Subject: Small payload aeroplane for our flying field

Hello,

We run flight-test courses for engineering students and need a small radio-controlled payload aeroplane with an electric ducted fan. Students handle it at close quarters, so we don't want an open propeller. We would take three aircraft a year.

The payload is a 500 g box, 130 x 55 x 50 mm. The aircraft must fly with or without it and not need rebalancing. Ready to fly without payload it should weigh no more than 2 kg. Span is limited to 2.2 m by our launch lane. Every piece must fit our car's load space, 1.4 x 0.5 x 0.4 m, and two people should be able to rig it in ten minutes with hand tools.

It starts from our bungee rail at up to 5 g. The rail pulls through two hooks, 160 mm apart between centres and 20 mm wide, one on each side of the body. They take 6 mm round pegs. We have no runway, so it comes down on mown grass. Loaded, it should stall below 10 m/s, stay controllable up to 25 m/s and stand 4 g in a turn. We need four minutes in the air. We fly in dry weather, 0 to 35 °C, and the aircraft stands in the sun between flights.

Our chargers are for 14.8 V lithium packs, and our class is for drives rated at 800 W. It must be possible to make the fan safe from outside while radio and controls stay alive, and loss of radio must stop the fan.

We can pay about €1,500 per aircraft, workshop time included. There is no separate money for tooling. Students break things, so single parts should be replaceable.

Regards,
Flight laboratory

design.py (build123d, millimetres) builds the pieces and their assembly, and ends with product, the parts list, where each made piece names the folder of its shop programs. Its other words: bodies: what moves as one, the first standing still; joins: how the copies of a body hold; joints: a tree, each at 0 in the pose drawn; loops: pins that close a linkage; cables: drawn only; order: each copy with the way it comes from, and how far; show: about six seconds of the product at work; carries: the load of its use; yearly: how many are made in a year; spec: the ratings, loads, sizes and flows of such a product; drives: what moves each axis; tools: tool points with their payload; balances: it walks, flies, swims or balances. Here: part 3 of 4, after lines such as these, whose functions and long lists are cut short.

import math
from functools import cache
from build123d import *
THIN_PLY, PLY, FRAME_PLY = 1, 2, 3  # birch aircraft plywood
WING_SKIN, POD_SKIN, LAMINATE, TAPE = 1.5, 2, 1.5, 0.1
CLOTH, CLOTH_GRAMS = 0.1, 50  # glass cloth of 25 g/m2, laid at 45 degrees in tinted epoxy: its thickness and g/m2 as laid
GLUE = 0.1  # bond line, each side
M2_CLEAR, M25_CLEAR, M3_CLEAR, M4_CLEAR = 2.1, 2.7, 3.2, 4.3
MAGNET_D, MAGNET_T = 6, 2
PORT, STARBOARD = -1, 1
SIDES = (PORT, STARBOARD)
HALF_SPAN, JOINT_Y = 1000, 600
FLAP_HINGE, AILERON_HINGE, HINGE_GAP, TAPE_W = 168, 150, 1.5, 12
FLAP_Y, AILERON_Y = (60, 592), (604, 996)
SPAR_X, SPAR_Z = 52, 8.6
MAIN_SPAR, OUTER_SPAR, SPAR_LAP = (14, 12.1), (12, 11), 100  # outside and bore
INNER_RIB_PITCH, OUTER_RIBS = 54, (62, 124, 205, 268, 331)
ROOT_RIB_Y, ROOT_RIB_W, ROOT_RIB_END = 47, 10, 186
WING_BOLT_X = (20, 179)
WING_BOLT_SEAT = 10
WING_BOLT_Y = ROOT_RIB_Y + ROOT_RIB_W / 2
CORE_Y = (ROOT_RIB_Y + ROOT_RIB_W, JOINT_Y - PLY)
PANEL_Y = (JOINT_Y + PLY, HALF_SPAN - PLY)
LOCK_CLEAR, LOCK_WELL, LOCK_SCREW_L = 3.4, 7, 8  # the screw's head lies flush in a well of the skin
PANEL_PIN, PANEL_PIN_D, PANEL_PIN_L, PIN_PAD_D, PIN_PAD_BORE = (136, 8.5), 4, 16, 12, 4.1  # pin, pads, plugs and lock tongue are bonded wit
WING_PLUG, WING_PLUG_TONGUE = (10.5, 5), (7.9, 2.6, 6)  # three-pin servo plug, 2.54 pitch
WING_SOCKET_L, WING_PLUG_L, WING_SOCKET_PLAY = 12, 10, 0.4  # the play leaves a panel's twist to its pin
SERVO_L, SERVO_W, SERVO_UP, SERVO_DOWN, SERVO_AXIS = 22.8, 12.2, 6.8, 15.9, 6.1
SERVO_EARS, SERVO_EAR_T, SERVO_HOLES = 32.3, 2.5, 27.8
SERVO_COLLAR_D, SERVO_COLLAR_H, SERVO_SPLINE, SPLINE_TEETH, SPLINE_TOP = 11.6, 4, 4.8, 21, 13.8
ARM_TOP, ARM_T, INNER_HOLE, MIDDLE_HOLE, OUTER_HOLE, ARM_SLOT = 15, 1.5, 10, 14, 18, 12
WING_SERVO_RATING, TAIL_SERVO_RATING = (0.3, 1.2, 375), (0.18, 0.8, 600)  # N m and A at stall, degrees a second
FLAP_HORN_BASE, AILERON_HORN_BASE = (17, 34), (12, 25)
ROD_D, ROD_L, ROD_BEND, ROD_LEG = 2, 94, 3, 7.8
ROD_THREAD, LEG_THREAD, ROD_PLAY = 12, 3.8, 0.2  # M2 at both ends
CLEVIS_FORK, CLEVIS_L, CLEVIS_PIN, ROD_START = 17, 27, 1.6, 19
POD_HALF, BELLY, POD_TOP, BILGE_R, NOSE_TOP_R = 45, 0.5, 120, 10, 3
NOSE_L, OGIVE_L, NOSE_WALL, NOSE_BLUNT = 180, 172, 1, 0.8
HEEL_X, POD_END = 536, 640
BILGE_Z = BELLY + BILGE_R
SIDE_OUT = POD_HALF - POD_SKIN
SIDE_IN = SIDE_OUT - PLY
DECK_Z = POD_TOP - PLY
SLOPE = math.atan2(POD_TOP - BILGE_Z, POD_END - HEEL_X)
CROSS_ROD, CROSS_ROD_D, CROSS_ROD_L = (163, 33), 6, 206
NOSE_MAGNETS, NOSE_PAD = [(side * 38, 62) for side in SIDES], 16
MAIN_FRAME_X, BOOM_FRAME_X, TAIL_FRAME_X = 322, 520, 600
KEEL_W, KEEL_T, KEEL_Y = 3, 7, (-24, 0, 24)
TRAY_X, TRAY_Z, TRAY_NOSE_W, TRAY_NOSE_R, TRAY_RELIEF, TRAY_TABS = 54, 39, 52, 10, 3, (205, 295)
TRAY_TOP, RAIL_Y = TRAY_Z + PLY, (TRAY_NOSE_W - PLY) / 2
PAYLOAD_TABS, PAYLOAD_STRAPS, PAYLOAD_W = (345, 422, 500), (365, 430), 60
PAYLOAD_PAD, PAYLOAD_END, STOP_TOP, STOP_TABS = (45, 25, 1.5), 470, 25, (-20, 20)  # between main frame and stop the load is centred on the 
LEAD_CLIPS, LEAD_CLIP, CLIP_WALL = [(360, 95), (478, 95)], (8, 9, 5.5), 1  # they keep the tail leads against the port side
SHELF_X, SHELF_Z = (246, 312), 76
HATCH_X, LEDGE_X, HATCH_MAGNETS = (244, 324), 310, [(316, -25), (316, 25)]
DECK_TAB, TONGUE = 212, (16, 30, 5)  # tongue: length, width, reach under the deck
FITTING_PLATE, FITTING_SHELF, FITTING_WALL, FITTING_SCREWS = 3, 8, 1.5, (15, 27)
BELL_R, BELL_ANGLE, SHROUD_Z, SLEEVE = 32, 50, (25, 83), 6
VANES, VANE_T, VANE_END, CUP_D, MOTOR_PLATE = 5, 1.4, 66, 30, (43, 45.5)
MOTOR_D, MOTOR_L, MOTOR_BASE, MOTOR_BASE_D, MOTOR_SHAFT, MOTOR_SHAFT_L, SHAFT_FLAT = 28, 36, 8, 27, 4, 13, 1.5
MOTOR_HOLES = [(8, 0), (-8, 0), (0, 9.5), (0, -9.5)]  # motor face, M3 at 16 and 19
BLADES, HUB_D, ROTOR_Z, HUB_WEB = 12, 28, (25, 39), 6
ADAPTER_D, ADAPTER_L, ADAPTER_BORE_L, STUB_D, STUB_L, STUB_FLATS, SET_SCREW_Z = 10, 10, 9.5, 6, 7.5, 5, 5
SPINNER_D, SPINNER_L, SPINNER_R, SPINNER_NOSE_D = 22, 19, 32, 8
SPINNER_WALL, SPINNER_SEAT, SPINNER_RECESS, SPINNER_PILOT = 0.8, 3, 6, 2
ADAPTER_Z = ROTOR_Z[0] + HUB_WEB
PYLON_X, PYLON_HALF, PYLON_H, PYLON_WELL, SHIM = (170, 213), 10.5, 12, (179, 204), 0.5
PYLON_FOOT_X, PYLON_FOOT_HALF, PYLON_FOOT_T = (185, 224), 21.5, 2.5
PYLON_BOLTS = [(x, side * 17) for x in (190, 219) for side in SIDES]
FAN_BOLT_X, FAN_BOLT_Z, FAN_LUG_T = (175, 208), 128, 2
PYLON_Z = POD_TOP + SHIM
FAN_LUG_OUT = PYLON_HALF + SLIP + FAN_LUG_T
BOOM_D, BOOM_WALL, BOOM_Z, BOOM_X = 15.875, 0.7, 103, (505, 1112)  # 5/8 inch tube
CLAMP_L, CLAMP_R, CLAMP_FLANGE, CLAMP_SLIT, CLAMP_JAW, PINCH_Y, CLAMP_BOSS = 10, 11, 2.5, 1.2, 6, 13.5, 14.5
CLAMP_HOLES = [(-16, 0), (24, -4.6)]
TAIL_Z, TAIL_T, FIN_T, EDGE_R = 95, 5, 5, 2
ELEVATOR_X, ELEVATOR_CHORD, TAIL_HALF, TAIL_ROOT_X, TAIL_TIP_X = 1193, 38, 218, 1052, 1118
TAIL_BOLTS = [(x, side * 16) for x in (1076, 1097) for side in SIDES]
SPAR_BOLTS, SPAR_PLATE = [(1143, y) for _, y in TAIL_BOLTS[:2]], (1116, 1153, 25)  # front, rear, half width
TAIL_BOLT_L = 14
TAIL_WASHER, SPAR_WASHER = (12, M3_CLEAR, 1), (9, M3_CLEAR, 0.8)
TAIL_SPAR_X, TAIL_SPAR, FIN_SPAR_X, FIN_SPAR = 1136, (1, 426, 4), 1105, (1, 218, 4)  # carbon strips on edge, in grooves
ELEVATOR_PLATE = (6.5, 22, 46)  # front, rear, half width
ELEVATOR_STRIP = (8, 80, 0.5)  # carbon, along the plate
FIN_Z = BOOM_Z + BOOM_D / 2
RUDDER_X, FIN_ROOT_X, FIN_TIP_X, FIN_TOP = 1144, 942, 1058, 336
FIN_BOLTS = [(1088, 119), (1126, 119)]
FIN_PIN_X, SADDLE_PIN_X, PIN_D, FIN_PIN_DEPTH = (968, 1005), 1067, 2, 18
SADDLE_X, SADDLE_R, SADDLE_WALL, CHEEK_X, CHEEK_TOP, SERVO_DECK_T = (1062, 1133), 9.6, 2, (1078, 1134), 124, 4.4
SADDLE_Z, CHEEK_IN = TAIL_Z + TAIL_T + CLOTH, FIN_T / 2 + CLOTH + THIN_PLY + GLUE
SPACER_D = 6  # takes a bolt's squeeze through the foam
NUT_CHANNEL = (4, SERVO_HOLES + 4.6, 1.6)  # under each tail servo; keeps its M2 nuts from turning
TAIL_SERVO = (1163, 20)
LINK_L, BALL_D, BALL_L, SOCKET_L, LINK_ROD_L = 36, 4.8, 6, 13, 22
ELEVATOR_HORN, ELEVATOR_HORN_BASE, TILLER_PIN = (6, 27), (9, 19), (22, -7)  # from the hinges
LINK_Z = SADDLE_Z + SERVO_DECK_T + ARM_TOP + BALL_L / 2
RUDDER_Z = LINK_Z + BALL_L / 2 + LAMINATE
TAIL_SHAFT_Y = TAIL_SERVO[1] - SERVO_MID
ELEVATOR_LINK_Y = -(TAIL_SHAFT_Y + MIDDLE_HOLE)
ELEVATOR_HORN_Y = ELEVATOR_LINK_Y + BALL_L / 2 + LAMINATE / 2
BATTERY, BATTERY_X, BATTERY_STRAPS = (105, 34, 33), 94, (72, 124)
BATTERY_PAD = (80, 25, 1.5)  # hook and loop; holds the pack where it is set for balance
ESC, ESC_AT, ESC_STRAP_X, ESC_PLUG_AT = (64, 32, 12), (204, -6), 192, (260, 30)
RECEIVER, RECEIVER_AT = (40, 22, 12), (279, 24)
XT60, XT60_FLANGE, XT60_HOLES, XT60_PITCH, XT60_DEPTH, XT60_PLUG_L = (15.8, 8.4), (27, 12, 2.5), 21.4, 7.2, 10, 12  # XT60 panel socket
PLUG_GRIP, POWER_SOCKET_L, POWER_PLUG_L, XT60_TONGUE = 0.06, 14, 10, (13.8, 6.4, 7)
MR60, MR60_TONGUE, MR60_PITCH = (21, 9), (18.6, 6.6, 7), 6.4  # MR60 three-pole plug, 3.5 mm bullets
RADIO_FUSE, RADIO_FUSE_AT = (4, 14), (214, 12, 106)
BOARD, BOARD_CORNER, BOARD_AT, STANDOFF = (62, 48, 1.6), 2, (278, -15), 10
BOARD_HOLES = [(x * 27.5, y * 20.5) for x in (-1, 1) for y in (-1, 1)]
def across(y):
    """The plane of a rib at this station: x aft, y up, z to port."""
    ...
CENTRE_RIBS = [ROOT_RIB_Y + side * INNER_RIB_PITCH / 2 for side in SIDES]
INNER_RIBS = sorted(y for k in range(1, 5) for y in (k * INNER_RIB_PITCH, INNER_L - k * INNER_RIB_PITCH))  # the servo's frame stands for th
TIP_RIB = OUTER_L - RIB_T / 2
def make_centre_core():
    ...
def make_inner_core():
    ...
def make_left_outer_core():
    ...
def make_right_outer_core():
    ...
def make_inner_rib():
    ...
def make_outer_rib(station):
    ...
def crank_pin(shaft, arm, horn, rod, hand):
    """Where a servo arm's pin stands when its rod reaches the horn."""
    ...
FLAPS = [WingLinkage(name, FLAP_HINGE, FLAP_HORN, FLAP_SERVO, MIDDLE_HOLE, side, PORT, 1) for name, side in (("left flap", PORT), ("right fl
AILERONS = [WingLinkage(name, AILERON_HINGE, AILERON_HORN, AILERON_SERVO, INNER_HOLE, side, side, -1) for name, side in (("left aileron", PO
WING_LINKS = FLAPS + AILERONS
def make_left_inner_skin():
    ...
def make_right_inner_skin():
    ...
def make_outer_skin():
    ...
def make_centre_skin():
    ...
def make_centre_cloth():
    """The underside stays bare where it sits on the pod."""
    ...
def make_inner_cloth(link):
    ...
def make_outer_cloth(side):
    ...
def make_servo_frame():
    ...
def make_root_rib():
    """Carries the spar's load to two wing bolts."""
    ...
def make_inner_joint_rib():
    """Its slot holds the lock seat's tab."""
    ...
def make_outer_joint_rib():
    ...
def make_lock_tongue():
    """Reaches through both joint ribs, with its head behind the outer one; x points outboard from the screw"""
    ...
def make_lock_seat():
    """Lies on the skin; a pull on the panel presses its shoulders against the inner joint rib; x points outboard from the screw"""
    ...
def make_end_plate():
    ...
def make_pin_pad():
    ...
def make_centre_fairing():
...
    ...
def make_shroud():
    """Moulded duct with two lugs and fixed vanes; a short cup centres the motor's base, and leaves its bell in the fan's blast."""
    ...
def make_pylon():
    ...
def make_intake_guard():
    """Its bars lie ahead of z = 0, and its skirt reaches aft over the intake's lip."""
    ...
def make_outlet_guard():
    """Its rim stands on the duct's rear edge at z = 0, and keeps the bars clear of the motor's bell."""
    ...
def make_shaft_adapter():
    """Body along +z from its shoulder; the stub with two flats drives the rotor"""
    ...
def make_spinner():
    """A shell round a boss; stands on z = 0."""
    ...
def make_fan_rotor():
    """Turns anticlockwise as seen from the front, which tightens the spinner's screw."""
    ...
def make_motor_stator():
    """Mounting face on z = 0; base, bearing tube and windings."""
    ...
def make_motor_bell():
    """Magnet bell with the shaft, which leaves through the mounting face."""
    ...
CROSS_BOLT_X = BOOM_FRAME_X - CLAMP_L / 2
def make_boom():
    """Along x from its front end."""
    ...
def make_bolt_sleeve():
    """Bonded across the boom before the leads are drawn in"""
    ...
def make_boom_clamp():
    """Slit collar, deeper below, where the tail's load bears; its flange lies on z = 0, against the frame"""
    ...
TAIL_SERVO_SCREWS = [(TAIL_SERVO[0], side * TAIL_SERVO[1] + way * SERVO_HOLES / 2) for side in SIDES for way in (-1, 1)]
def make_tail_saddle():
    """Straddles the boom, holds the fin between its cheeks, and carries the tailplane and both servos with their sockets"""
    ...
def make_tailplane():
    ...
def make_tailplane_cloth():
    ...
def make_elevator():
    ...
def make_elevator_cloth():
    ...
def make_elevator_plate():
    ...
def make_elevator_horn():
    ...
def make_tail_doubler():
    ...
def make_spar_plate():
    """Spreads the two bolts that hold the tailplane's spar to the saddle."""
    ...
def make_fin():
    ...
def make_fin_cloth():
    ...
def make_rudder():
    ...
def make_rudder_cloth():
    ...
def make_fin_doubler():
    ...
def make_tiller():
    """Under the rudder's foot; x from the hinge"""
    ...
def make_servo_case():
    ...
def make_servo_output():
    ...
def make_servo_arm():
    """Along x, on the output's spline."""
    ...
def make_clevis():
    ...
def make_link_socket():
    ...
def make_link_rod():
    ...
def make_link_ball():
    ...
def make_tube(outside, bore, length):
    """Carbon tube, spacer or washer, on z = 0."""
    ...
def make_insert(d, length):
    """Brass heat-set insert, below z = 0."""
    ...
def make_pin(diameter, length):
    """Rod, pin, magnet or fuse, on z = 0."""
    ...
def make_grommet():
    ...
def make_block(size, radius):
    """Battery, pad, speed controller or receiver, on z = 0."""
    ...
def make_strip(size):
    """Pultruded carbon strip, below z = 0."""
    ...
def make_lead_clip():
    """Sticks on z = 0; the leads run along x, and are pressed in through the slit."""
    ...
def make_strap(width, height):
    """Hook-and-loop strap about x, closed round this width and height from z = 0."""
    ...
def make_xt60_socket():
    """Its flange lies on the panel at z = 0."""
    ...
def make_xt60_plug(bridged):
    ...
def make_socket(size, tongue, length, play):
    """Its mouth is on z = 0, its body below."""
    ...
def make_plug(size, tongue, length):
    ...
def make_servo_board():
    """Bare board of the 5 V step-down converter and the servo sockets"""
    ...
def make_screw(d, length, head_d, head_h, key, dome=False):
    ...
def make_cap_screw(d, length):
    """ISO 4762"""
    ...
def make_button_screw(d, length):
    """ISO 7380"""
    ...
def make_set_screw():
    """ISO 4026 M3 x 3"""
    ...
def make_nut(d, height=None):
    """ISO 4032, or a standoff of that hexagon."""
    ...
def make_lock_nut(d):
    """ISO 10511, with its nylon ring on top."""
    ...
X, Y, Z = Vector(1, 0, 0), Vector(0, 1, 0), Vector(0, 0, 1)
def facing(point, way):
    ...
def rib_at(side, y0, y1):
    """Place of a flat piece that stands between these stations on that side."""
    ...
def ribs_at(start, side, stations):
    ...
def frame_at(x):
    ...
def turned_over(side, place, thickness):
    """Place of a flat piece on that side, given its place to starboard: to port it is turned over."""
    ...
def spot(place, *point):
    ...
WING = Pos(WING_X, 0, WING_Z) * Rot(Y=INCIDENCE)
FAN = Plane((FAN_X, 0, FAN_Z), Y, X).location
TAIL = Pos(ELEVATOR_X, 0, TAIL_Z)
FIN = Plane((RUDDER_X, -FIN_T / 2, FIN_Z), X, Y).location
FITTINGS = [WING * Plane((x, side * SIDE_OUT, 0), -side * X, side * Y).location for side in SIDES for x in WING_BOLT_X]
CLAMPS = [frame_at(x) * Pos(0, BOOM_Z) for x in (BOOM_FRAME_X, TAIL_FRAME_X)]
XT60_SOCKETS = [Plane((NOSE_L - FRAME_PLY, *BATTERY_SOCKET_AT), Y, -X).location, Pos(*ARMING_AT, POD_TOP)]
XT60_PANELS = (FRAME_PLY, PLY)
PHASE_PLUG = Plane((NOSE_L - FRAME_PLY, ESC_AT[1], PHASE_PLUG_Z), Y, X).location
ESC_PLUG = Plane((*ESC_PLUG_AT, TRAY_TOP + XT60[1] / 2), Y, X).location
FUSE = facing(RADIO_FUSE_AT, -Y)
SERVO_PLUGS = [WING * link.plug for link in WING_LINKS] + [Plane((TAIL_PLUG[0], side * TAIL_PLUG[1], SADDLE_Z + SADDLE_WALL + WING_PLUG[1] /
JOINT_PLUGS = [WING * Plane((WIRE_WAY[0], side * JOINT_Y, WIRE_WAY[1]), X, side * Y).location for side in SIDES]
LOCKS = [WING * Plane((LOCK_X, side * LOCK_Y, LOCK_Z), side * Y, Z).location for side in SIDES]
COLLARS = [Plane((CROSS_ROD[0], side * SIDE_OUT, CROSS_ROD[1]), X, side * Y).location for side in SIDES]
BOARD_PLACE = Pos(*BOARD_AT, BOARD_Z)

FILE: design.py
BATTERY_Z = TRAY_TOP + BATTERY_PAD[2]
UNDER_TAIL, PAYLOAD_X = TAIL_Z - CLOTH - THIN_PLY, sum(PAYLOAD_STRAPS) / 2

RUDDER_HINGE = Vector(RUDDER_X, -FIN_T / 2 - TAPE / 2, LINK_Z)
ELEVATOR_HINGE = Vector(ELEVATOR_X, ELEVATOR_LINK_Y, TAIL_Z - TAPE / 2)


class TailLinkage:
    """Upright servo, and the ball link from its arm to the horn's ball, whose screw comes from the side of head."""

    def __init__(self, name, side, hinge, horn, head, hand):
        self.name, self.hinge, self.horn = name, hinge, horn
        self.shaft = Vector(TAIL_SERVO[0], side * TAIL_SHAFT_Y, SADDLE_Z + SERVO_DECK_T)
        level = math.sqrt(LINK_L**2 - (horn.Z - LINK_Z) ** 2)
        self.pin = Vector(*crank_pin((self.shaft.X, self.shaft.Y), MIDDLE_HOLE, (horn.X, horn.Y), level, hand), LINK_Z)
        self.case = Plane(self.shaft, side * Y, Z).location
        self.arm = Plane(self.shaft, Vector(self.pin.X, self.pin.Y, self.shaft.Z) - self.shaft, Z).location
        self.way = (horn - self.pin).normalized()
        self.balls = [facing(self.pin, Z), facing(horn, head)]
        self.sockets = [Plane(at, way, axis - way * axis.dot(way)).location for at, way, axis in ((self.pin, self.way, Z), (horn, -self.way, head))]
        self.rod = facing(self.pin + self.way * (LINK_L - LINK_ROD_L) / 2, -self.way)


TAIL_LINKS = [TailLinkage("elevator", PORT, ELEVATOR_HINGE, Vector(ELEVATOR_X + ELEVATOR_HORN[0], ELEVATOR_LINK_Y, TAIL_Z + ELEVATOR_HORN[1]), -Y, -1),
              TailLinkage("rudder", STARBOARD, RUDDER_HINGE, Vector(RUDDER_X + TILLER_PIN[0], TILLER_PIN[1] - FIN_T / 2, LINK_Z), Z, 1)]
BALLS = [ball for link in TAIL_LINKS for ball in link.balls]
BALL_GRIPS = [(0, ARM_T), (0, LAMINATE), (0, ARM_T), (LAMINATE, 0)]  # what the screw passes above and below each ball
SERVOS = [WING * link.case for link in WING_LINKS] + [link.case for link in TAIL_LINKS]
SERVO_ARMS = [WING * link.arm for link in WING_LINKS] + [link.arm for link in TAIL_LINKS]

if __name__ == "__main__":
    inner_core, outer_skin, servo_frame, root_rib = make_inner_core(), make_outer_skin(), make_servo_frame(), make_root_rib()
    inner_joint_rib, outer_joint_rib, end_plate, pin_pad = make_inner_joint_rib(), make_outer_joint_rib(), make_end_plate(), make_pin_pad()
    flap_skin, aileron_skin, flap_horn, aileron_horn = make_flap_skin(), make_aileron_skin(), make_flap_horn(), make_aileron_horn()
    flap_tape, aileron_tape = make_hinge_tape("Flap"), make_hinge_tape("Aileron")
    outer_spar, panel_pin, magnet = make_tube(*OUTER_SPAR, HALF_SPAN - JOINT_Y + SPAR_LAP), make_pin(PANEL_PIN_D, PANEL_PIN_L), make_pin(MAGNET_D, MAGNET_T)
    inner_rib, outer_ribs, tip_rib = make_inner_rib(), [make_outer_rib(station) for station in OUTER_RIBS], make_outer_rib(TIP_RIB)
    wing_socket, servo_socket = (make_socket(WING_PLUG, WING_PLUG_TONGUE, WING_SOCKET_L, play) for play in (WING_SOCKET_PLAY, -PLUG_GRIP))
    wing_plug, servo_plug = (make_plug(WING_PLUG, WING_PLUG_TONGUE, WING_PLUG_L) for _ in range(2))
    lock_tongue, lock_seat, lock_screw = make_lock_tongue(), make_lock_seat(), make_button_screw(3, LOCK_SCREW_L)
    battery_rail = make_battery_rail()
    keel, skid_tape, nose_pad, lead_clip = make_keel(), make_skid_tape(), make_nose_pad(), make_lead_clip()
    servo_case, servo_output, servo_arm, arm_screw = make_servo_case(), make_servo_output(), make_servo_arm(), make_screw(2, 4, 3.6, 1.2, 1.3, dome=True)
    pushrod, clevis = make_pushrod(), make_clevis()
    link_socket, link_ball, link_rod = make_link_socket(), make_link_ball(), make_link_rod()
    inner_side, wing_fitting, collar, boom_clamp, fin_doubler = make_inner_side(), make_wing_fitting(), make_collar(), make_boom_clamp(), make_fin_doubler()
    xt60_socket, grommet, fin_pin = make_xt60_socket(), make_grommet(), make_pin(PIN_D, BOOM_D + FIN_PIN_DEPTH)
    battery_strap, payload_strap = make_strap(BATTERY[1], BATTERY_Z + BATTERY[2] - TRAY_Z), make_strap(PAYLOAD_W, PLY)
    m2_nut, m25_nut, m2_lock, m3_lock = make_nut(2), make_nut(2.5), make_lock_nut(2), make_lock_nut(3)
    standoff, set_screw = make_nut(2.5, STANDOFF), make_set_screw()
    m25x6, m25x8, m3x6, m3x10, m3x16 = (make_button_screw(*size) for size in ((2.5, 6), (2.5, 8), (3, 6), (3, 10), (3, 16)))
    m2x8, m2x10, m3x12, m3x30, m4x16 = (make_cap_screw(*size) for size in ((2, 8), (2, 10), (3, 12), (3, 30), (4, 16)))
    tail_bolt, tail_washer, spar_washer, shim = make_button_screw(3, TAIL_BOLT_L), make_tube(*TAIL_WASHER), make_tube(*SPAR_WASHER), make_tube(7, M3_CLEAR, SHIM)
    tail_spacer, fin_spacer = (make_tube(SPACER_D, M3_CLEAR, length) for length in (TAIL_T, FIN_T))
    m3_insert, m4_insert = make_insert(3, 4), make_insert(4, 6)

    assembly = Compound(children=[
        # pod
        *[rib_at(side, SIDE_IN, SIDE_OUT) * inner_side for side in SIDES],  # Inner side
        frame_at(NOSE_L - FRAME_PLY) * make_front_frame(),  # Front frame-1
        frame_at(MAIN_FRAME_X) * make_main_frame(),  # Main frame-1
        frame_at(BOOM_FRAME_X) * make_boom_frame(),  # Boom frame-1
        frame_at(TAIL_FRAME_X) * make_tail_frame(),  # Tail frame-1
        frame_at(HEEL_X - FRAME_PLY) * make_heel(),  # Heel-1
        Pos(Z=DECK_Z - THIN_PLY) * make_shear_web(),  # Shear web-1
        Pos(Z=TRAY_Z) * make_battery_tray(),  # Battery tray-1
        *[rib_at(side, RAIL_Y - PLY / 2, RAIL_Y + PLY / 2) * battery_rail for side in SIDES],  # Battery rail
        Pos(Z=BILGE_Z) * make_payload_tray(),  # Payload tray-1
        frame_at(PAYLOAD_END) * make_payload_stop(),  # Payload stop-1
        Pos(PAYLOAD_X, 0, BILGE_Z + PLY) * make_block(PAYLOAD_PAD, 0.3),  # Payload pad-1
        Pos(Z=SHELF_Z) * make_radio_shelf(),  # Radio shelf-1
        Pos(Z=DECK_Z) * make_fan_deck(),  # Fan deck-1
        Pos(Z=DECK_Z - PLY) * make_hatch_ledge(),  # Hatch ledge-1
        Pos(Z=DECK_Z) * make_hatch(),  # Hatch-1
        Pos(HATCH_X[0] + TONGUE[0] / 2 - TONGUE[2], 0, DECK_Z - PLY) * make_hatch_tongue(),  # Hatch tongue-1

        *[Pos(*at, z) * magnet for z in (DECK_Z - PLY, DECK_Z) for at in HATCH_MAGNETS],  # Hatch magnet
        Plane((FORMER_X, 0, DECK_Z), -Y, Z).location * make_wing_former(),  # Wing former-1
        Pos(Z=DECK_Z) * make_rear_deck(),  # Rear deck-1
        Pos(HEEL_X, 0, BILGE_Z) * Rot(Y=-math.degrees(SLOPE)) * make_rear_panel(),  # Rear panel-1
        make_left_pod_skin(),  # Left pod skin-1
        make_right_pod_skin(),  # Right pod skin-1
        *[Pos(NOSE_L - FRAME_PLY, y, BELLY + POD_SKIN + KEEL_T / 2) * keel for y in KEEL_Y],  # Keel
        make_belly_strip(),  # Belly strip-1
        *[Pos(X=(NOSE_L + HEEL_X) / 2) * Rot(Z=turn) * skid_tape for turn in (180, 0)],  # Skid tape
        make_nose(),  # Nose-1
        *[Plane((NOSE_L - FRAME_PLY, y, z), Y * y, -X).location * nose_pad for y, z in NOSE_MAGNETS],  # Nose pad
        *[facing((NOSE_L - FRAME_PLY, *at), way) * magnet for way in (X, -X) for at in NOSE_MAGNETS],  # Nose magnet
        facing((CROSS_ROD[0], -CROSS_ROD_L / 2, CROSS_ROD[1]), Y) * make_tube(CROSS_ROD_D, 4, CROSS_ROD_L),  # Cross rod-1
        *[place * collar for place in COLLARS],  # Collar
        *[place * wing_fitting for place in FITTINGS],  # Wing fitting
        *[place * facing((0, 0, WING_BOLT_Y - SIDE_OUT), Y) * m4_insert for place in FITTINGS],  # Fitting insert
        *[place * Pos(0, -drop, FITTING_PLATE) * m3x10 for place in FITTINGS for drop in FITTING_SCREWS],  # Fitting screw
        *[place * facing((0, -drop, -PLY), -Z) * m3_lock for place in FITTINGS for drop in FITTING_SCREWS],  # Fitting nut
        *[Pos(x, 0, BILGE_Z) * payload_strap for x in PAYLOAD_STRAPS],  # Payload strap
        # electrics
        Pos(BATTERY_X, 0, TRAY_TOP) * make_block(BATTERY_PAD, 0.3),  # Battery pad-1
        Pos(BATTERY_X, 0, BATTERY_Z) * make_block(BATTERY, 3),  # Battery-1
        *[Pos(x, 0, TRAY_Z) * battery_strap for x in BATTERY_STRAPS],  # Battery strap
        Pos(*ESC_AT, TRAY_TOP) * make_block(ESC, 2),  # Speed controller-1
        Pos(ESC_STRAP_X, ESC_AT[1], TRAY_Z) * make_strap(ESC[1], ESC[2] + PLY),  # Controller strap-1
        Pos(*RECEIVER_AT, SHELF_Z + PLY) * make_block(RECEIVER, 1),  # Receiver-1
        Pos(*RECEIVER_AT, SHELF_Z) * make_strap(RECEIVER[1], RECEIVER[2] + PLY),  # Receiver strap-1
        BOARD_PLACE * make_servo_board(),  # Servo board-1
        *[BOARD_PLACE * Pos(*at, -STANDOFF) * standoff for at in BOARD_HOLES],  # Standoff
        *[BOARD_PLACE * facing((*at, -STANDOFF - PLY), -Z) * m25x6 for at in BOARD_HOLES],  # Standoff screw
        *[BOARD_PLACE * Pos(*at, BOARD[2]) * m25x6 for at in BOARD_HOLES],  # Board screw
        *[place * xt60_socket for place in XT60_SOCKETS],  # Power socket
        *[place * Pos(way * XT60_HOLES / 2, 0, XT60_FLANGE[2]) * m25x8 for place in XT60_SOCKETS for way in (-1, 1)],  # Socket screw
        *[place * facing((way * XT60_HOLES / 2, 0, -panel), -Z) * m25_nut for place, panel in zip(XT60_SOCKETS, XT60_PANELS) for way in (-1, 1)],  # Socket nut
        XT60_SOCKETS[0] * Pos(Z=XT60_FLANGE[2]) * make_xt60_plug(False),  # Battery plug-1
        XT60_SOCKETS[1] * Pos(Z=XT60_FLANGE[2]) * make_xt60_plug(True),  # Arming plug-1
        ESC_PLUG * make_socket(XT60, XT60_TONGUE, POWER_SOCKET_L, -PLUG_GRIP),  # Controller socket-1
        ESC_PLUG * make_plug(XT60, XT60_TONGUE, POWER_PLUG_L),  # Controller plug-1
        PHASE_PLUG * make_socket(MR60, MR60_TONGUE, POWER_SOCKET_L, -PLUG_GRIP),  # Phase socket-1
        PHASE_PLUG * make_plug(MR60, MR60_TONGUE, POWER_PLUG_L),  # Phase plug-1
        FUSE * make_pin(*RADIO_FUSE),  # Radio fuse-1
        *[Plane((x, -SIDE_IN, z), X, Y).location * lead_clip for x, z in LEAD_CLIPS],  # Lead clip
        # fan
        Pos(Z=PYLON_Z) * make_pylon(),  # Pylon-1
        *[Pos(*at, POD_TOP) * shim for at in PYLON_BOLTS],  # Pylon shim
        *[Pos(*at, PYLON_Z + PYLON_FOOT_T) * m3x10 for at in PYLON_BOLTS],  # Pylon screw
        *[facing((*at, DECK_Z), -Z) * m3_lock for at in PYLON_BOLTS],  # Pylon nut
        FAN * make_shroud(),  # Shroud-1
        FAN * make_intake_ring(),  # Intake ring-1
        FAN * Pos(Z=LIP_Z - GLUE) * make_intake_guard(),  # Intake guard-1
        FAN * Pos(Z=SHROUD_Z[1]) * make_outlet_guard(),  # Outlet guard-1
        *[facing((x, -FAN_LUG_OUT, FAN_BOLT_Z), -Y) * m3x30 for x in FAN_BOLT_X],  # Fan bolt
        *[facing((x, FAN_LUG_OUT, FAN_BOLT_Z), Y) * m3_lock for x in FAN_BOLT_X],  # Fan nut
        FAN * Pos(Z=MOTOR_PLATE[1]) * make_motor_stator(),  # Motor stator-1
        FAN * Pos(Z=MOTOR_PLATE[1]) * make_motor_bell(),  # Motor bell-1
        *[FAN * facing((*at, MOTOR_PLATE[0]), -Z) * m3x6 for at in MOTOR_HOLES],  # Motor screw
        FAN * Pos(Z=ADAPTER_Z) * make_shaft_adapter(),  # Shaft adapter-1
        *[FAN * facing(way * (tip + 3) + Z * (ADAPTER_Z + SET_SCREW_Z), way) * set_screw for way, tip in ((X, SHAFT_FLAT), (-X, MOTOR_SHAFT / 2))],  # Adapter screw
        FAN * Pos(Z=ROTOR_Z[0]) * make_fan_rotor(),  # Fan rotor-1
        FAN * facing(Z * ROTOR_Z[0], -Z) * make_spinner(),  # Spinner-1
        FAN * facing(Z * (ROTOR_Z[0] - SPINNER_L + SPINNER_SEAT), -Z) * make_cap_screw(3, 20),  # Spinner screw-1
        # inner wing
        WING * facing((SPAR_X, -JOINT_Y, SPAR_Z), Y) * make_tube(*MAIN_SPAR, 2 * JOINT_Y),  # Main spar-1
        WING * Pos(Y=-ROOT_RIB_Y) * make_centre_core(),  # Centre core-1
        WING * make_centre_skin(),  # Centre skin-1
        WING * Pos(Y=-ROOT_RIB_Y) * make_centre_cloth(),  # Centre cloth-1
        WING * make_centre_fairing(),  # Centre fairing-1
        *[WING * rib_at(side, ROOT_RIB_Y, CORE_Y[0]) * root_rib for side in SIDES],  # Root rib
        *[WING * Pos(x, side * WING_BOLT_Y, WING_BOLT_SEAT) * m4x16 for side in SIDES for x in WING_BOLT_X],  # Wing bolt
        *[WING * Pos(Y=y) * inner_core for y in (-CORE_Y[1], CORE_Y[0])],  # Inner core
        WING * Pos(Y=-CORE_Y[1]) * make_left_inner_skin(),  # Left inner skin-1
        WING * Pos(Y=CORE_Y[0]) * make_right_inner_skin(),  # Right inner skin-1
        *[place * inner_rib for place in ribs_at(CORE_Y[0], PORT, INNER_RIBS) + ribs_at(CORE_Y[0], STARBOARD, INNER_RIBS) + ribs_at(-ROOT_RIB_Y, STARBOARD, CENTRE_RIBS)],  # Inner rib
        WING * Pos(Y=-CORE_Y[1]) * make_inner_cloth(FLAPS[0]),  # Left inner cloth-1
        WING * Pos(Y=CORE_Y[0]) * make_inner_cloth(FLAPS[1]),  # Right inner cloth-1
        *[WING * rib_at(side, CORE_Y[1], JOINT_Y) * inner_joint_rib for side in SIDES],  # Inner joint rib
        *[place * wing_socket for place in JOINT_PLUGS],  # Wing socket
        WING * Pos(FLAP_HINGE, -FLAP_Y[0]) * make_left_flap(),  # Left flap-1
        WING * Pos(FLAP_HINGE, FLAP_Y[0]) * make_right_flap(),  # Right flap-1
        *[WING * turned_over(side, Pos(FLAP_HINGE, FLAP_Y[0]) * FLAP.top.location, WING_SKIN) * flap_skin for side in SIDES],  # Flap skin
        WING * Pos(FLAP_HINGE, -FLAP_Y[0]) * make_surface_cloth(FLAP, FLAP_HORN_BASE, FLAP_HORN_Y[0], PORT),  # Left flap cloth-1
        WING * Pos(FLAP_HINGE, FLAP_Y[0]) * make_surface_cloth(FLAP, FLAP_HORN_BASE, FLAP_HORN_Y[1], STARBOARD),  # Right flap cloth-1
        *[WING * Pos(X=FLAP_HINGE) * across(link.y + LAMINATE / 2).location * flap_horn for link in FLAPS],  # Flap horn
        *[WING * Pos(FLAP_HINGE, side * sum(FLAP_Y) / 2) * flap_tape for side in SIDES],  # Flap tape
        # outer panels
        *[WING * facing((SPAR_X, side * HALF_SPAN, SPAR_Z), -side * Y) * outer_spar for side in SIDES],  # Outer spar
        WING * Pos(Y=-PANEL_Y[0]) * make_left_outer_core(),  # Left outer core-1
        WING * Pos(Y=PANEL_Y[0]) * make_right_outer_core(),  # Right outer core-1
        *[WING * turned_over(side, Pos(Y=PANEL_Y[0]), WING_SKIN) * outer_skin for side in SIDES],  # Outer skin
        *[place * outer_ribs[0] for side in SIDES for place in ribs_at(PANEL_Y[0], side, OUTER_RIBS[0:1])],  # Outer rib A
        *[place * outer_ribs[1] for side in SIDES for place in ribs_at(PANEL_Y[0], side, OUTER_RIBS[1:2])],  # Outer rib B
        *[place * outer_ribs[2] for side in SIDES for place in ribs_at(PANEL_Y[0], side, OUTER_RIBS[2:3])],  # Outer rib C
        *[place * outer_ribs[3] for side in SIDES for place in ribs_at(PANEL_Y[0], side, OUTER_RIBS[3:4])],  # Outer rib D
        *[place * outer_ribs[4] for side in SIDES for place in ribs_at(PANEL_Y[0], side, OUTER_RIBS[4:5])],  # Outer rib E
        *[place * tip_rib for side in SIDES for place in ribs_at(PANEL_Y[0], side, [TIP_RIB])],  # Tip rib
        WING * Pos(Y=-PANEL_Y[0]) * make_outer_cloth(PORT),  # Left outer cloth-1
        WING * Pos(Y=PANEL_Y[0]) * make_outer_cloth(STARBOARD),  # Right outer cloth-1
        *[WING * rib_at(side, JOINT_Y, PANEL_Y[0]) * outer_joint_rib for side in SIDES],  # Outer joint rib
        *[WING * rib_at(side, PANEL_Y[1], HALF_SPAN) * end_plate for side in SIDES],  # End plate
        *[place * lock_tongue for place in LOCKS],  # Lock tongue
        *[place * facing((0, 0, 0), -Z) * m3_insert for place in LOCKS],  # Lock insert
        *[place * Pos(Z=-FRAME_PLY) * lock_seat for place in LOCKS],  # Lock seat
        *[place * facing(Z * -FRAME_PLY, -Z) * lock_screw for place in LOCKS],  # Lock screw
        *[WING * facing((PANEL_PIN[0], side * (JOINT_Y + way * PLY), PANEL_PIN[1]), way * side * Y) * pin_pad for way in (-1, 1) for side in SIDES],  # Pin pad
        *[WING * facing((PANEL_PIN[0], side * (PANEL_Y[0] + FRAME_PLY), PANEL_PIN[1]), -side * Y) * panel_pin for side in SIDES],  # Panel pin
        *[place * wing_plug for place in JOINT_PLUGS],  # Wing plug
        WING * Pos(AILERON_HINGE, -AILERON_Y[0]) * make_left_aileron(),  # Left aileron-1
        WING * Pos(AILERON_HINGE, AILERON_Y[0]) * make_right_aileron(),  # Right aileron-1
        *[WING * turned_over(side, Pos(AILERON_HINGE, AILERON_Y[0]) * AILERON.top.location, WING_SKIN) * aileron_skin for side in SIDES],  # Aileron skin
        WING * Pos(AILERON_HINGE, -AILERON_Y[0]) * make_surface_cloth(AILERON, AILERON_HORN_BASE, AILERON_HORN_Y, PORT),  # Left aileron cloth-1
        WING * Pos(AILERON_HINGE, AILERON_Y[0]) * make_surface_cloth(AILERON, AILERON_HORN_BASE, AILERON_HORN_Y, STARBOARD),  # Right aileron cloth-1
        *[WING * Pos(X=AILERON_HINGE) * across(link.y + LAMINATE / 2).location * aileron_horn for link in AILERONS],  # Aileron horn
        *[WING * Pos(AILERON_HINGE, side * sum(AILERON_Y) / 2) * aileron_tape for side in SIDES],  # Aileron tape
        # servos and linkages: left and right flap, left and right aileron, elevator, rudder
        *[WING * Pos(Z=WING_SKIN + (PLY - SERVO_W) / 2) * link.plan * servo_frame for link in WING_LINKS],  # Servo frame
        *[place * servo_case for place in SERVOS[:4]],  # Servo
        *[place * servo_output for place in SERVO_ARMS[:4]],  # Servo output
        *[place * servo_case for place in SERVOS[4:]],  # Tail servo
        *[place * servo_output for place in SERVO_ARMS[4:]],  # Tail servo output
        *[place * servo_plug for place in SERVO_PLUGS],  # Servo plug
        *[place * servo_socket for place in SERVO_PLUGS],  # Servo socket
        *[place * servo_arm for place in SERVO_ARMS],  # Servo arm
        *[place * Pos(Z=ARM_TOP) * arm_screw for place in SERVO_ARMS],  # Arm screw
        *[WING * link.rod * pushrod for link in WING_LINKS],  # Pushrod
        *[WING * link.rod * clevis for link in WING_LINKS],  # Clevis
        *[WING * link.rod * facing(X * CLEVIS_L, X) * m2_nut for link in WING_LINKS],  # Clevis nut
        *[WING * link.arm * facing((link.radius, 0, ARM_TOP - ARM_T - ROD_PLAY), -Z) * m2_lock for link in WING_LINKS],  # Rod nut
        *[Pos(*at, SADDLE_Z + SERVO_DECK_T + SERVO_EAR_T) * m2x8 for at in TAIL_SERVO_SCREWS],  # Servo screw
        *[Plane((*at, SADDLE_Z + NUT_CHANNEL[2]), Y, -Z).location * m2_lock for at in TAIL_SERVO_SCREWS],  # Servo nut
        *[link.rod * link_rod for link in TAIL_LINKS],  # Link rod
        *[place * link_socket for link in TAIL_LINKS for place in link.sockets],  # Link socket
        *[place * facing(X * SOCKET_L, X) * m2_nut for link in TAIL_LINKS for place in link.sockets],  # Link nut
        *[place * link_ball for place in BALLS],  # Link ball
        *[place * Pos(Z=BALL_L / 2 + above) * m2x10 for place, (above, _) in zip(BALLS, BALL_GRIPS)],  # Ball screw
        *[place * facing(Z * -(BALL_L / 2 + below), -Z) * m2_lock for place, (_, below) in zip(BALLS, BALL_GRIPS)],  # Ball nut
        # boom and tail
        Pos(BOOM_X[0], 0, BOOM_Z) * make_boom(),  # Boom-1
        Pos(CROSS_BOLT_X, 0, BOOM_Z) * make_bolt_sleeve(),  # Bolt sleeve-1
        *[facing((x, 0, BOOM_Z), way) * grommet for x, way in zip(BOOM_X, (-X, X))],  # Grommet
        *[place * boom_clamp for place in CLAMPS],  # Boom clamp
        *[place * Pos(*at, FRAME_PLY) * m3x10 for place in CLAMPS for at in CLAMP_HOLES],  # Clamp screw
        *[place * facing((*at, -CLAMP_FLANGE), -Z) * m3_lock for place in CLAMPS for at in CLAMP_HOLES],  # Clamp nut
        *[place * facing((x, -y, -CLAMP_L / 2), -Y) * m3_insert for place, x, y in [(place, PINCH_Y, CLAMP_JAW) for place in CLAMPS] + [(CLAMPS[0], 0, CLAMP_BOSS)]],  # Clamp insert
        *[place * facing((PINCH_Y, CLAMP_JAW, -CLAMP_L / 2), Y) * m3x12 for place in CLAMPS],  # Pinch screw
        Pos(CROSS_BOLT_X, 0, BOOM_Z + CLAMP_R) * make_cap_screw(3, 25),  # Cross bolt-1
        Pos(Z=SADDLE_Z) * make_tail_saddle(),  # Tail saddle-1
        facing((SADDLE_PIN_X, -SADDLE_R, BOOM_Z), Y) * make_pin(PIN_D, 2 * SADDLE_R),  # Saddle pin-1
        TAIL * make_tailplane(),  # Tailplane-1
        Pos(TAIL_SPAR_X, 0, TAIL_Z + TAIL_T) * make_strip(TAIL_SPAR),  # Tail spar-1
        TAIL * make_tailplane_cloth(),  # Tailplane cloth-1
        Pos(Z=UNDER_TAIL) * make_tail_doubler(),  # Tail doubler-1
        Pos(Z=UNDER_TAIL) * make_spar_plate(),  # Spar plate-1
        *[Pos(*at, TAIL_Z) * tail_spacer for at in TAIL_BOLTS + SPAR_BOLTS],  # Tail spacer
        *[facing((*at, UNDER_TAIL), -Z) * tail_washer for at in TAIL_BOLTS],  # Tail washer
        *[facing((*at, UNDER_TAIL), -Z) * spar_washer for at in SPAR_BOLTS],  # Spar washer
        *[facing((*at, UNDER_TAIL - TAIL_WASHER[2]), -Z) * tail_bolt for at in TAIL_BOLTS],  # Tail bolt
        *[facing((*at, UNDER_TAIL - SPAR_WASHER[2]), -Z) * tail_bolt for at in SPAR_BOLTS],  # Spar bolt
        *[Pos(*at, SADDLE_Z + SADDLE_WALL) * m3_lock for at in TAIL_BOLTS + SPAR_BOLTS],  # Tail nut
        TAIL * make_elevator(),  # Elevator-1
        TAIL * make_elevator_cloth(),  # Elevator cloth-1
        TAIL * Pos(Z=-CLOTH - THIN_PLY) * make_elevator_plate(),  # Elevator plate-1
        TAIL * Pos(sum(ELEVATOR_PLATE[:2]) / 2, 0, -CLOTH - THIN_PLY) * make_strip(ELEVATOR_STRIP),  # Elevator strip-1
        TAIL * across(ELEVATOR_HORN_Y + LAMINATE / 2).location * make_elevator_horn(),  # Elevator horn-1
        TAIL * make_hinge_tape("Elevator"),  # Elevator tape-1
        FIN * make_fin(),  # Fin-1
        FIN * Pos(FIN_SPAR_X - RUDDER_X, -FIN_SPAR[1] / 2, FIN_T) * make_strip(FIN_SPAR),  # Fin spar-1
        FIN * make_fin_cloth(),  # Fin cloth-1
        *[Pos(x, 0, BOOM_Z - BOOM_D / 2) * fin_pin for x in FIN_PIN_X],  # Fin pin
        *[rib_at(side, FIN_T / 2 + CLOTH, FIN_T / 2 + CLOTH + THIN_PLY) * fin_doubler for side in SIDES],  # Fin doubler
        *[facing((x, -FIN_T / 2, z), Y) * fin_spacer for x, z in FIN_BOLTS],  # Fin spacer
        *[facing((x, -CHEEK_IN - SADDLE_WALL, z), -Y) * m3x16 for x, z in FIN_BOLTS],  # Fin bolt
        *[facing((x, CHEEK_IN + SADDLE_WALL, z), Y) * m3_lock for x, z in FIN_BOLTS],  # Fin nut
        FIN * make_rudder(),  # Rudder-1
        FIN * make_rudder_cloth(),  # Rudder cloth-1
        Pos(RUDDER_X, -FIN_T / 2, RUDDER_Z - LAMINATE) * make_tiller(),  # Tiller-1
        FIN * Pos(Y=FIN_Z - (RUDDER_Z + FIN_TOP) / 2) * make_hinge_tape("Rudder"),  # Rudder tape-1
    ])


# ================================================================ product
def copies(piece, count, first=1):
    return [f"{piece}-{k}" for k in range(first, first + count)]


def made(piece, material, finish):
    return {piece: {"folder": piece.lower().replace(" ", "_"), "material": material, "finish": finish}}


def bought(name, material, finish, grams, **more):
    return {"bought": name, "material": material, "finish": finish, "grams": grams, **more}


def thread(male, d, start, end):
    return {"male": male, "d": d, "pitch": {2: 0.4, 2.5: 0.45, 3: 0.5, 4: 0.7}[d], "from": start, "to": end}


WING_BLUE, FLAP_GREEN, WHITE, BLACK, GREY = "#9fc4c0 plastic", "#5aa640 plastic", "white plastic", "black plastic", "#8a8f94 plastic"
OUTER_RIB_NAMES = [f"Outer rib {letter}" for letter in "ABCDE"]
FAMILIES = [  # material, finish, pieces; the foam is a rigid closed-cell core foam of 150 kg/m3, coloured through
    ("foam", WING_BLUE, "Centre core, Inner core, Left outer core, Right outer core, Centre skin, Left inner skin, Right inner skin, Outer skin, Left aileron, Right aileron, Aileron skin"),
    ("foam", FLAP_GREEN, "Left flap, Right flap, Flap skin, Centre fairing"),
    ("foam", WHITE, "Left pod skin, Right pod skin, Wing former, Rear deck, Rear panel, Tailplane, Elevator, Fin, Rudder, Inner rib, Tip rib, " + ", ".join(OUTER_RIB_NAMES)),
    ("plywood", "plywood", "Inner side, Front frame, Main frame, Boom frame, Tail frame, Heel, Battery tray, Payload tray, Radio shelf, Hatch ledge, Hatch tongue, Servo frame, Pin pad, Tail doubler, Fin doubler, Elevator plate"),
    ("plywood", "plywood", "Shear web, Payload stop, Nose pad, Battery rail, Lock seat"),
    ("plywood", "white paint", "Fan deck, Hatch, End plate, Spar plate"),
    ("plywood", "#33291f paint", "Inner joint rib, Outer joint rib"),
    ("spruce", "spruce", "Keel"),
    ("PET", "#d4d4cf plastic", "Belly strip"),
    ("phenolic laminate", WHITE, "Flap horn, Aileron horn, Elevator horn, Tiller"),
    ("ASA", BLACK, "Nose, Collar, Root rib, Lock tongue, Pylon, Boom clamp, Tail saddle, Intake guard, Outlet guard"),
    ("ASA", GREY, "Wing fitting"),
    ("aluminium 6061-T6", "white paint", "Boom"),
    ("aluminium 6061-T6", "aluminium", "Bolt sleeve"),
    ("stainless steel 304", "stainless steel", "Pushrod"),
    ("FR4", "green", "Servo board"),
]
# Screws in metal and the plain nuts of the sockets take a drop of plastic-safe locking compound; the plain nuts on the rods are jam nuts.
# The tailplane's six steel bolts are drawn up to 0.12 N m above the drag of their lock nuts, for 200 N each on washer and spacer.
STANDARD = {
    "MAGNET 6x2": "Hatch magnet, Nose magnet", "INSERT M4x6": "Fitting insert", "INSERT M3x4": "Clamp insert, Lock insert", "ISO7089 M3": "Pylon shim",
    "ISO7380 M2.5x6": "Standoff screw, Board screw", "ISO7380 M2.5x8": "Socket screw", f"ISO7380 M3x{TAIL_BOLT_L}": "Tail bolt",
    "ISO7380 M3x10": "Fitting screw, Pylon screw, Clamp screw", "ISO7380 M3x16": "Fin bolt", "ISO4762 M2x8": "Servo screw", "ISO4762 M2x10": "Ball screw", "ISO4762 M3x12": "Pinch screw",
    "ISO4762 M3x25": "Cross bolt", "ISO4762 M3x30": "Fan bolt", "ROD M2x22": "Link rod",
    "ISO4032 M2": "Clevis nut, Link nut", "ISO4032 M2.5": "Socket nut",
    "ISO10511 M2": "Ball nut, Rod nut, Servo nut", "ISO10511 M3": "Fitting nut, Pylon nut, Fan nut, Clamp nut, Tail nut, Fin nut",
}
FAN_UNIT = "70 mm twelve-blade ducted fan unit, assembled and dynamically balanced, with brushless motor 2836, 3200 KV, 4S 14.8 V, 55 A, 800 W"
SERVO = "hobby servo micro 16 g, digital, metal gears, 0.3 N m, 5 V 1.2 A"
LIGHT_SERVO = "hobby servo micro 13 g, metal gears, 0.18 N m, 5 V 0.8 A"
BALL_LINK = "ball link M2, nylon socket with brass ball"
CARBON = ("carbon fibre", "#1c1c1e plastic")
CLOTHS = {"Centre": (0.017, WING_BLUE), "Tailplane": (0.088, WHITE), "Fin": (0.064, WHITE), "Elevator": (0.031, WHITE), "Rudder": (0.015, WHITE),  # m2, and the resin's tint
          **{f"{hand} {panel}": cloth for hand in ("Left", "Right") for panel, cloth in
             (("inner", (0.192, WING_BLUE)), ("outer", (0.125, WING_BLUE)), ("flap", (0.075, FLAP_GREEN)), ("aileron", (0.044, WING_BLUE)))}}
pieces = {name: entry for material, finish, names in FAMILIES for piece in names.split(", ") for name, entry in made(piece, material, finish).items()}
pieces |= {piece: {"bought": standard} for standard, names in STANDARD.items() for piece in names.split(", ")}
pieces |= {
    "Main spar": bought("telescoping carbon tube 14 x 12.1, 1200 long", *CARBON, 72),
    "Outer spar": bought("telescoping carbon tube 12 x 11, 500 long", *CARBON, 13.6),
    "Cross rod": bought("carbon tube 6 x 4, 206 long", *CARBON, 5),
    "Panel pin": bought("carbon rod 4 x 16", *CARBON, 0.3),
    "Fin pin": bought("carbon rod 2 x 34", *CARBON, 0.16),
    "Saddle pin": bought("carbon rod 2 x 19", *CARBON, 0.1),
    "Tail spar": bought("carbon strip 4 x 1, 426 long", *CARBON, 2.6),
    "Elevator strip": bought("carbon strip 8 x 0.5, 80 long", *CARBON, 0.5),
    "Fin spar": bought("carbon strip 4 x 1, 218 long", *CARBON, 1.35),
    **{f"{name} cloth": bought("glass cloth 25 g/m2, laid wet in epoxy", "glass fibre laminate", finish, round(area * CLOTH_GRAMS, 1), flexible=True) for name, (area, finish) in CLOTHS.items()},
    "Shroud": bought(FAN_UNIT, "PA6-GF30", BLACK, 37.5),
    "Intake ring": bought(FAN_UNIT, "ABS", BLACK, 12),
    "Fan rotor": bought(FAN_UNIT, "PA6-GF30", BLACK, 11),
    "Shaft adapter": bought(FAN_UNIT, "aluminium", "aluminium", 2.2),
    "Spinner": bought(FAN_UNIT, "aluminium", "aluminium", 4.5),
    "Motor stator": bought(FAN_UNIT, "aluminium, steel and copper", "black anodised", 58),
    "Motor bell": bought(FAN_UNIT, "aluminium and steel", "grey anodised", 37),
    **{screw: bought(FAN_UNIT, "steel", "blackened steel", grams) for screw, grams in (("Motor screw", 0.6), ("Adapter screw", 0.15), ("Spinner screw", 1.6))},
    "Speed controller": bought("brushless speed controller 80 A, 2S to 6S, with failsafe, low-voltage cut-off for the cells and thermal cut-out", "circuit board and heat sink in a sleeve", BLACK, 60),
    "Battery": bought("lithium polymer pack 4S 14.8 V 2200 mAh 40C, with balance lead", "lithium polymer", "#24489a plastic", 240),
    "Battery pad": bought("self-adhesive hook-and-loop pad 80 x 25", "fabric", "black fabric", 1.2),
    "Payload pad": bought("self-adhesive hook-and-loop pad 45 x 25", "fabric", "black fabric", 0.7),
    "Skid tape": bought(f"self-adhesive skid tape 48 wide, {HEEL_X - NOSE_L} long", "PET", WHITE, 3.5, flexible=True),
    "Lead clip": bought("self-adhesive nylon cable clip 8 x 9", "PA6", WHITE, 0.2, flexible=True),
    "Receiver": bought("radio receiver 2.4 GHz, 8 channels, 5 V 0.1 A, with failsafe", "ABS", BLACK, 11),
    "Power socket": bought("XT60 panel socket 60 A", "PA6 with brass contacts", "yellow plastic", 4),
    "Battery plug": bought("XT60 plug 60 A", "PA6 with brass contacts", "yellow plastic", 3.2),
    "Arming plug": bought("XT60 arming plug, the fan's switch, bridged by a 60 A time-lag fuse", "PA6 with brass contacts", "red plastic", 6),
    "Controller socket": bought("XT60 cable socket 60 A", "PA6 with brass contacts", "yellow plastic", 3.5),
    "Controller plug": bought("XT60 plug 60 A", "PA6 with brass contacts", "yellow plastic", 3.2),
    "Phase socket": bought("MR60 three-pole socket 60 A", "PA6 with brass contacts", "yellow plastic", 4.5),
    "Phase plug": bought("MR60 three-pole plug 60 A", "PA6 with brass contacts", "yellow plastic", 4),

    "Radio fuse": bought("wire-ended fuse 7 A in a shrink sleeve", "ceramic", BLACK, 0.4),
    **{socket: bought("three-pin servo socket 3 A", "PA6 with brass contacts", BLACK, 0.7) for socket in ("Wing socket", "Servo socket")},
    **{plug: bought("three-pin servo plug 3 A", "PA6 with brass contacts", BLACK, 0.6) for plug in ("Wing plug", "Servo plug")},
    "Servo": bought(SERVO, "PA6-GF30", BLACK, 15.1),
    "Tail servo": bought(LIGHT_SERVO, "PA6-GF30", BLACK, 12.7),
    **{output: bought(unit, "brass", "brass", 0.69, threads=[thread(False, 2, [0, 0, SPLINE_TOP], [0, 0, SPLINE_TOP - 5])]) for output, unit in (("Servo output", SERVO), ("Tail servo output", LIGHT_SERVO))},
    "Servo arm": bought("servo arm 18 long, 21-tooth spline", "acetal (POM)", BLACK, 0.4),
    "Arm screw": bought("button head screw M2 x 4", "steel", "blackened steel", 0.15, threads=[thread(True, 2, [0, 0, 0], [0, 0, -4])]),
    "Clevis": bought("nylon snap clevis M2", "PA6", WHITE, 0.35, flexible=True, threads=[thread(False, 2, [CLEVIS_FORK, 0, 0], [CLEVIS_L, 0, 0])]),
    "Link socket": bought(BALL_LINK, "PA6", BLACK, 0.16, threads=[thread(False, 2, [SOCKET_L - 8, 0, 0], [SOCKET_L, 0, 0])]),
    "Link ball": bought(BALL_LINK, "brass", "brass", 0.4),
    "Wing bolt": bought("nylon cap screw M4 x 16", "PA6", WHITE, 0.4, threads=[thread(True, 4, [0, 0, 0], [0, 0, -16])]),
    "Lock screw": bought(f"stainless button head screw M3 x {LOCK_SCREW_L}, with a nylon locking patch", "stainless steel", "stainless steel", 0.65, threads=[thread(True, 3, [0, 0, 0], [0, 0, -LOCK_SCREW_L])]),
    "Spar bolt": {"bought": f"ISO7380 M3x{TAIL_BOLT_L}", "finish": "zinc steel"},
    "Tail washer": bought("plastic washer M3, 3.2 x 12 x 1, wide, nylon", "PA6", BLACK, 0.12),
    "Spar washer": bought("plastic washer M3, 3.2 x 9 x 0.8, wide, nylon", "PA6", WHITE, 0.05),
    "Tail spacer": bought("round spacer M3 x 5, bore 3.2, outside 6, nylon", "PA6", WHITE, 0.12),
    "Fin spacer": bought("round spacer M3 x 5, bore 3.2, outside 6, nylon", "PA6", WHITE, 0.12),
    "Standoff": bought("hexagon standoff M2.5 x 10, female-female, 5 across flats, aluminium", "aluminium", "aluminium", 0.45, threads=[thread(False, 2.5, [0, 0, 0], [0, 0, STANDOFF])]),
    "Grommet": bought("push-in rubber grommet for a 14.5 bore", "rubber", "black rubber", 0.5),
    **{f"{name} strap": bought(f"hook-and-loop strap 12 x {length}", "fabric", "black fabric", length / 160, flexible=True) for name, length in (("Battery", 200), ("Controller", 150), ("Receiver", 100), ("Payload", 300))},
    **{f"{name} tape": bought(f"self-adhesive hinge tape {TAPE_W} wide, {length} long", "PET", finish, length / 700, flexible=True)
       for (name, length), finish in zip(TAPES.items(), ("#2f6b35 plastic", WING_BLUE, WHITE, WHITE))},
}
pieces["Pushrod"]["threads"] = [thread(True, 2, [ROD_START, 0, 0], [ROD_START + ROD_THREAD, 0, 0]), thread(True, 2, [ROD_L, 0, -ROD_LEG], [ROD_L, 0, LEG_THREAD - ROD_LEG])]

# Each surface: the copies that move with it, its tape, what that is stuck to, its range, and the least and the mean gearing of its linkage
SURFACES = {
    "left flap": (["Left flap-1", "Flap skin-1", "Flap horn-1", "Left flap cloth-1"], "Flap tape-1", "Inner core-1", [0, 40], 1.6, 1.7),
    "right flap": (["Right flap-1", "Flap skin-2", "Flap horn-2", "Right flap cloth-1"], "Flap tape-2", "Inner core-2", [0, 40], 1.6, 1.7),
    "left aileron": (["Left aileron-1", "Aileron skin-1", "Aileron horn-1", "Left aileron cloth-1"], "Aileron tape-1", "Left outer core-1", [-20, 12], 1.37, 1.75),
    "right aileron": (["Right aileron-1", "Aileron skin-2", "Aileron horn-2", "Right aileron cloth-1"], "Aileron tape-2", "Right outer core-1", [-20, 12], 1.37, 1.75),
    "elevator": (["Elevator-1", "Elevator plate-1", "Elevator horn-1", "Elevator cloth-1", "Link ball-2", "Ball screw-2", "Ball nut-2"], "Elevator tape-1", "Tailplane-1", [-20, 20], 1.9, 2.1),
    "rudder": (["Rudder-1", "Tiller-1", "Rudder cloth-1", "Link ball-4", "Ball screw-4", "Ball nut-4"], "Rudder tape-1", "Fin-1", [-25, 25], 1.6, 1.9),
}
SERVO_UNITS = [[f"{kind}-{k}", f"{kind} output-{k}"] for kind, count in (("Servo", len(WING_LINKS)), ("Tail servo", len(TAIL_LINKS))) for k in range(1, count + 1)]
bodies = {"airframe": ["Inner side-1"], "fan rotor": ["Motor bell-1", "Shaft adapter-1", *copies("Adapter screw", 2), "Fan rotor-1", "Spinner-1", "Spinner screw-1"]}
joints = [{"name": "fan", "type": "hinge", "on": "airframe", "moves": "fan rotor", "at": spot(FAN, 0, 0, MOTOR_PLATE[1] + MOTOR_BASE), "axis": -X}]
drives = [{"joint": "fan", "by": ["Motor stator-1", "Motor bell-1"], "rated": 0.14, "peak": 0.16, "speed": 240000}]
loops, joins = [], []
for k, (link, (name, (moving, tape, fixed, travel, least, mean))) in enumerate(zip(WING_LINKS + TAIL_LINKS, SURFACES.items()), 1):
    in_wing = link in WING_LINKS
    at = (lambda point: spot(WING, *point)) if in_wing else Vector
    torque, _, speed = WING_SERVO_RATING if in_wing else TAIL_SERVO_RATING
    bodies[name], output = moving, [SERVO_UNITS[k - 1][1], f"Servo arm-{k}", f"Arm screw-{k}"]
    if in_wing:
        bodies[f"{name} arm"], bodies[f"{name} rod"] = output, [f"Pushrod-{k}", f"Clevis-{k}", f"Clevis nut-{k}", f"Rod nut-{k}"]
    else:
        n = 2 * (k - len(WING_LINKS)) - 1
        bodies[f"{name} arm"] = [*output, f"Link ball-{n}", f"Ball screw-{n}", f"Ball nut-{n}"]
        bodies[f"{name} rod"] = [f"Link rod-{k - len(WING_LINKS)}", *copies("Link socket", 2, n), *copies("Link nut", 2, n)]
    servo_axis = Y if in_wing else Z
    joints += [
        {"name": name, "type": "hinge", "on": "airframe", "moves": name, "at": at(link.hinge), "axis": Z if name == "rudder" else Y, "range": travel, "flexes": tape},
        {"name": f"{name} servo", "type": "hinge", "on": "airframe", "moves": f"{name} arm", "at": at(link.shaft), "axis": servo_axis},
        {"name": f"{name} rod", "type": "hinge" if in_wing else "ball", "on": f"{name} arm", "moves": f"{name} rod", "at": at(link.pin), "axis": servo_axis},
    ]
    loops.append({"between": [f"{name} rod", name], "at": at(link.horn), **({"axis": Y} if in_wing else {"type": "ball"})})
    drives.append({"joint": name, "by": SERVO_UNITS[k - 1], "rated": round(torque * least / 3, 3), "peak": round(torque * least, 2), "speed": round(speed / mean, -1)})
    joins += [[tape, fixed, "glue"], [tape, moving[0], "glue"], *[[moving[0], other, "glue"] for other in moving[1:] if not other.startswith(("Link", "Ball"))]]


def join(how, first, *others):
    joins.extend([first, other, how] for other in others)


POD_FRAMING = ["Main frame-1", "Boom frame-1", "Tail frame-1", "Battery tray-1", "Payload tray-1", "Radio shelf-1", "Hatch ledge-1", "Shear web-1"]
INNER_RIB_SETS = [copies("Inner rib", len(INNER_RIBS), 1 + k * len(INNER_RIBS)) for k in range(2)] + [copies("Inner rib", len(CENTRE_RIBS), 1 + 2 * len(INNER_RIBS))]
OUTER_RIB_SETS = [[f"{name}-{k}" for name in [*OUTER_RIB_NAMES, "Tip rib"]] for k in (1, 2)]
for k, hand in ((1, "Left"), (2, "Right")):
    join("glue", f"Inner side-{k}", *POD_FRAMING, "Front frame-1", "Fan deck-1", "Rear deck-1", "Rear panel-1", f"{hand} pod skin-1", "Cross rod-1", f"Collar-{k}")
    join("glue", f"{hand} pod skin-1", "Keel-2", f"Keel-{2 * k - 1}", "Heel-1", "Belly strip-1", f"Skid tape-{k}")
    join("glue", "Cross rod-1", f"Collar-{k}")
    join("glue", f"Battery rail-{k}", "Battery tray-1", "Front frame-1", "Main frame-1")
    join("glue", f"Nose pad-{k}", "Nose-1", f"Nose magnet-{k + 2}")
    join("glue", f"Nose magnet-{k}", "Front frame-1")
    join("magnet", f"Nose magnet-{k}", f"Nose magnet-{k + 2}")
    join("glue", f"Lead clip-{k}", "Inner side-1")
    join("glue", "Main spar-1", f"Root rib-{k}", f"Inner core-{k}", f"Inner joint rib-{k}")
    join("glue", f"Root rib-{k}", "Centre core-1", "Centre fairing-1", f"Inner core-{k}")
    join("glue", f"Inner core-{k}", f"{hand} inner skin-1", f"Inner joint rib-{k}", f"{hand} inner cloth-1", *INNER_RIB_SETS[k - 1])
    join("glue", f"{hand} inner skin-1", f"{hand} inner cloth-1", *INNER_RIB_SETS[k - 1])
    join("glue", f"{hand} flap cloth-1", f"Flap skin-{k}")
    join("glue", f"Inner joint rib-{k}", f"Wing socket-{k}", f"Pin pad-{k}", f"Lock seat-{k}")
    join("glue", f"Outer spar-{k}", f"{hand} outer core-1", f"Outer joint rib-{k}", f"End plate-{k}")
    join("glue", f"{hand} outer core-1", f"Outer skin-{k}", f"Outer joint rib-{k}", f"End plate-{k}", f"{hand} outer cloth-1", *OUTER_RIB_SETS[k - 1])
    join("glue", f"Outer skin-{k}", f"{hand} outer cloth-1", *OUTER_RIB_SETS[k - 1])
    join("glue", f"{hand} aileron cloth-1", f"Aileron skin-{k}")
    join("glue", f"Outer joint rib-{k}", f"Wing plug-{k}", f"Pin pad-{k + 2}", f"Lock tongue-{k}")
    join("glue", f"Lock seat-{k}", f"{hand} inner skin-1")
    join("press", f"Lock insert-{k}", f"Lock tongue-{k}")
    join("glue", f"Pin pad-{k + 2}", f"Panel pin-{k}")
    join("glue", f"Servo frame-{k}", f"{hand} inner skin-1", f"Servo-{k}")
    join("glue", f"Servo frame-{k + 2}", f"Outer skin-{k}", f"Servo-{k + 2}")  # the servos sit in hot-melt glue, which lets go with alcohol
    join("rests", f"Servo socket-{k}", f"{hand} inner skin-1")
    join("rests", f"Servo socket-{k + 2}", f"Outer skin-{k}")
    join("glue", f"Servo socket-{k + 4}", "Tail saddle-1")
    join("glue", f"Hatch magnet-{k}", "Hatch ledge-1")
    join("glue", f"Hatch magnet-{k + 2}", "Hatch-1")
    join("magnet", f"Hatch magnet-{k}", f"Hatch magnet-{k + 2}")
    join("glue", f"Fin pin-{k}", "Boom-1")  # the fin slides on dry, and lifts off with the rudder once its two bolts are out and the rudder's ball link is off
    join("glue", f"Fin doubler-{k}", "Fin cloth-1", "Fin-1", *copies("Fin spacer", 2))
    join("clamp", f"Boom clamp-{k}", "Boom-1")
    join("press", f"Grommet-{k}", "Boom-1")
    join("tie", f"Battery strap-{k}", "Battery-1")  # every strap closes on itself by hook and loop, through two slots of its tray
    join("tie", f"Payload strap-{k}", "Payload tray-1")
for k in range(1, 5):
    join("press", f"Fitting insert-{k}", f"Wing fitting-{k}")  # the inserts are knurled and melted in
for k in range(1, 4):
    join("glue", f"Keel-{k}", "Front frame-1", "Main frame-1", "Boom frame-1")
for k in range(1, 7):
    join("press", f"Servo socket-{k}", f"Servo plug-{k}")
join("press", "Boom clamp-1", "Clamp insert-1", "Clamp insert-3")
join("press", "Boom clamp-2", "Clamp insert-2")
join("glue", "Centre core-1", "Main spar-1", "Centre skin-1", "Centre fairing-1", "Centre cloth-1", *INNER_RIB_SETS[2])
join("glue", "Shear web-1", "Boom frame-1", "Tail frame-1")
join("glue", "Payload tray-1", "Payload stop-1", "Payload pad-1")
join("glue", "Battery tray-1", "Front frame-1", "Main frame-1")
join("glue", "Wing former-1", "Main frame-1", *copies("Inner side", 2))
join("glue", "Hatch-1", "Hatch tongue-1")
join("rests", "Controller socket-1", "Battery tray-1")
join("glue", "Bolt sleeve-1", "Boom-1")
join("glue", "Intake guard-1", "Intake ring-1")  # both guards in neutral-cure silicone, which a knife parts
join("glue", "Outlet guard-1", "Shroud-1")
join("glue", "Tail saddle-1", "Boom-1", "Saddle pin-1")
join("glue", "Tailplane-1", "Tail spar-1", "Tailplane cloth-1", "Tail doubler-1", "Spar plate-1")  # the plates' epoxy soaks through the cloth
join("glue", "Tailplane cloth-1", "Tail doubler-1", "Spar plate-1")
join("glue", "Elevator plate-1", "Elevator cloth-1", "Elevator strip-1")
bodies["elevator"].append("Elevator strip-1")
join("glue", "Fin-1", "Fin spar-1", "Fin cloth-1")
join("glue", "Battery tray-1", "Battery pad-1")  # its other half sticks to the pack
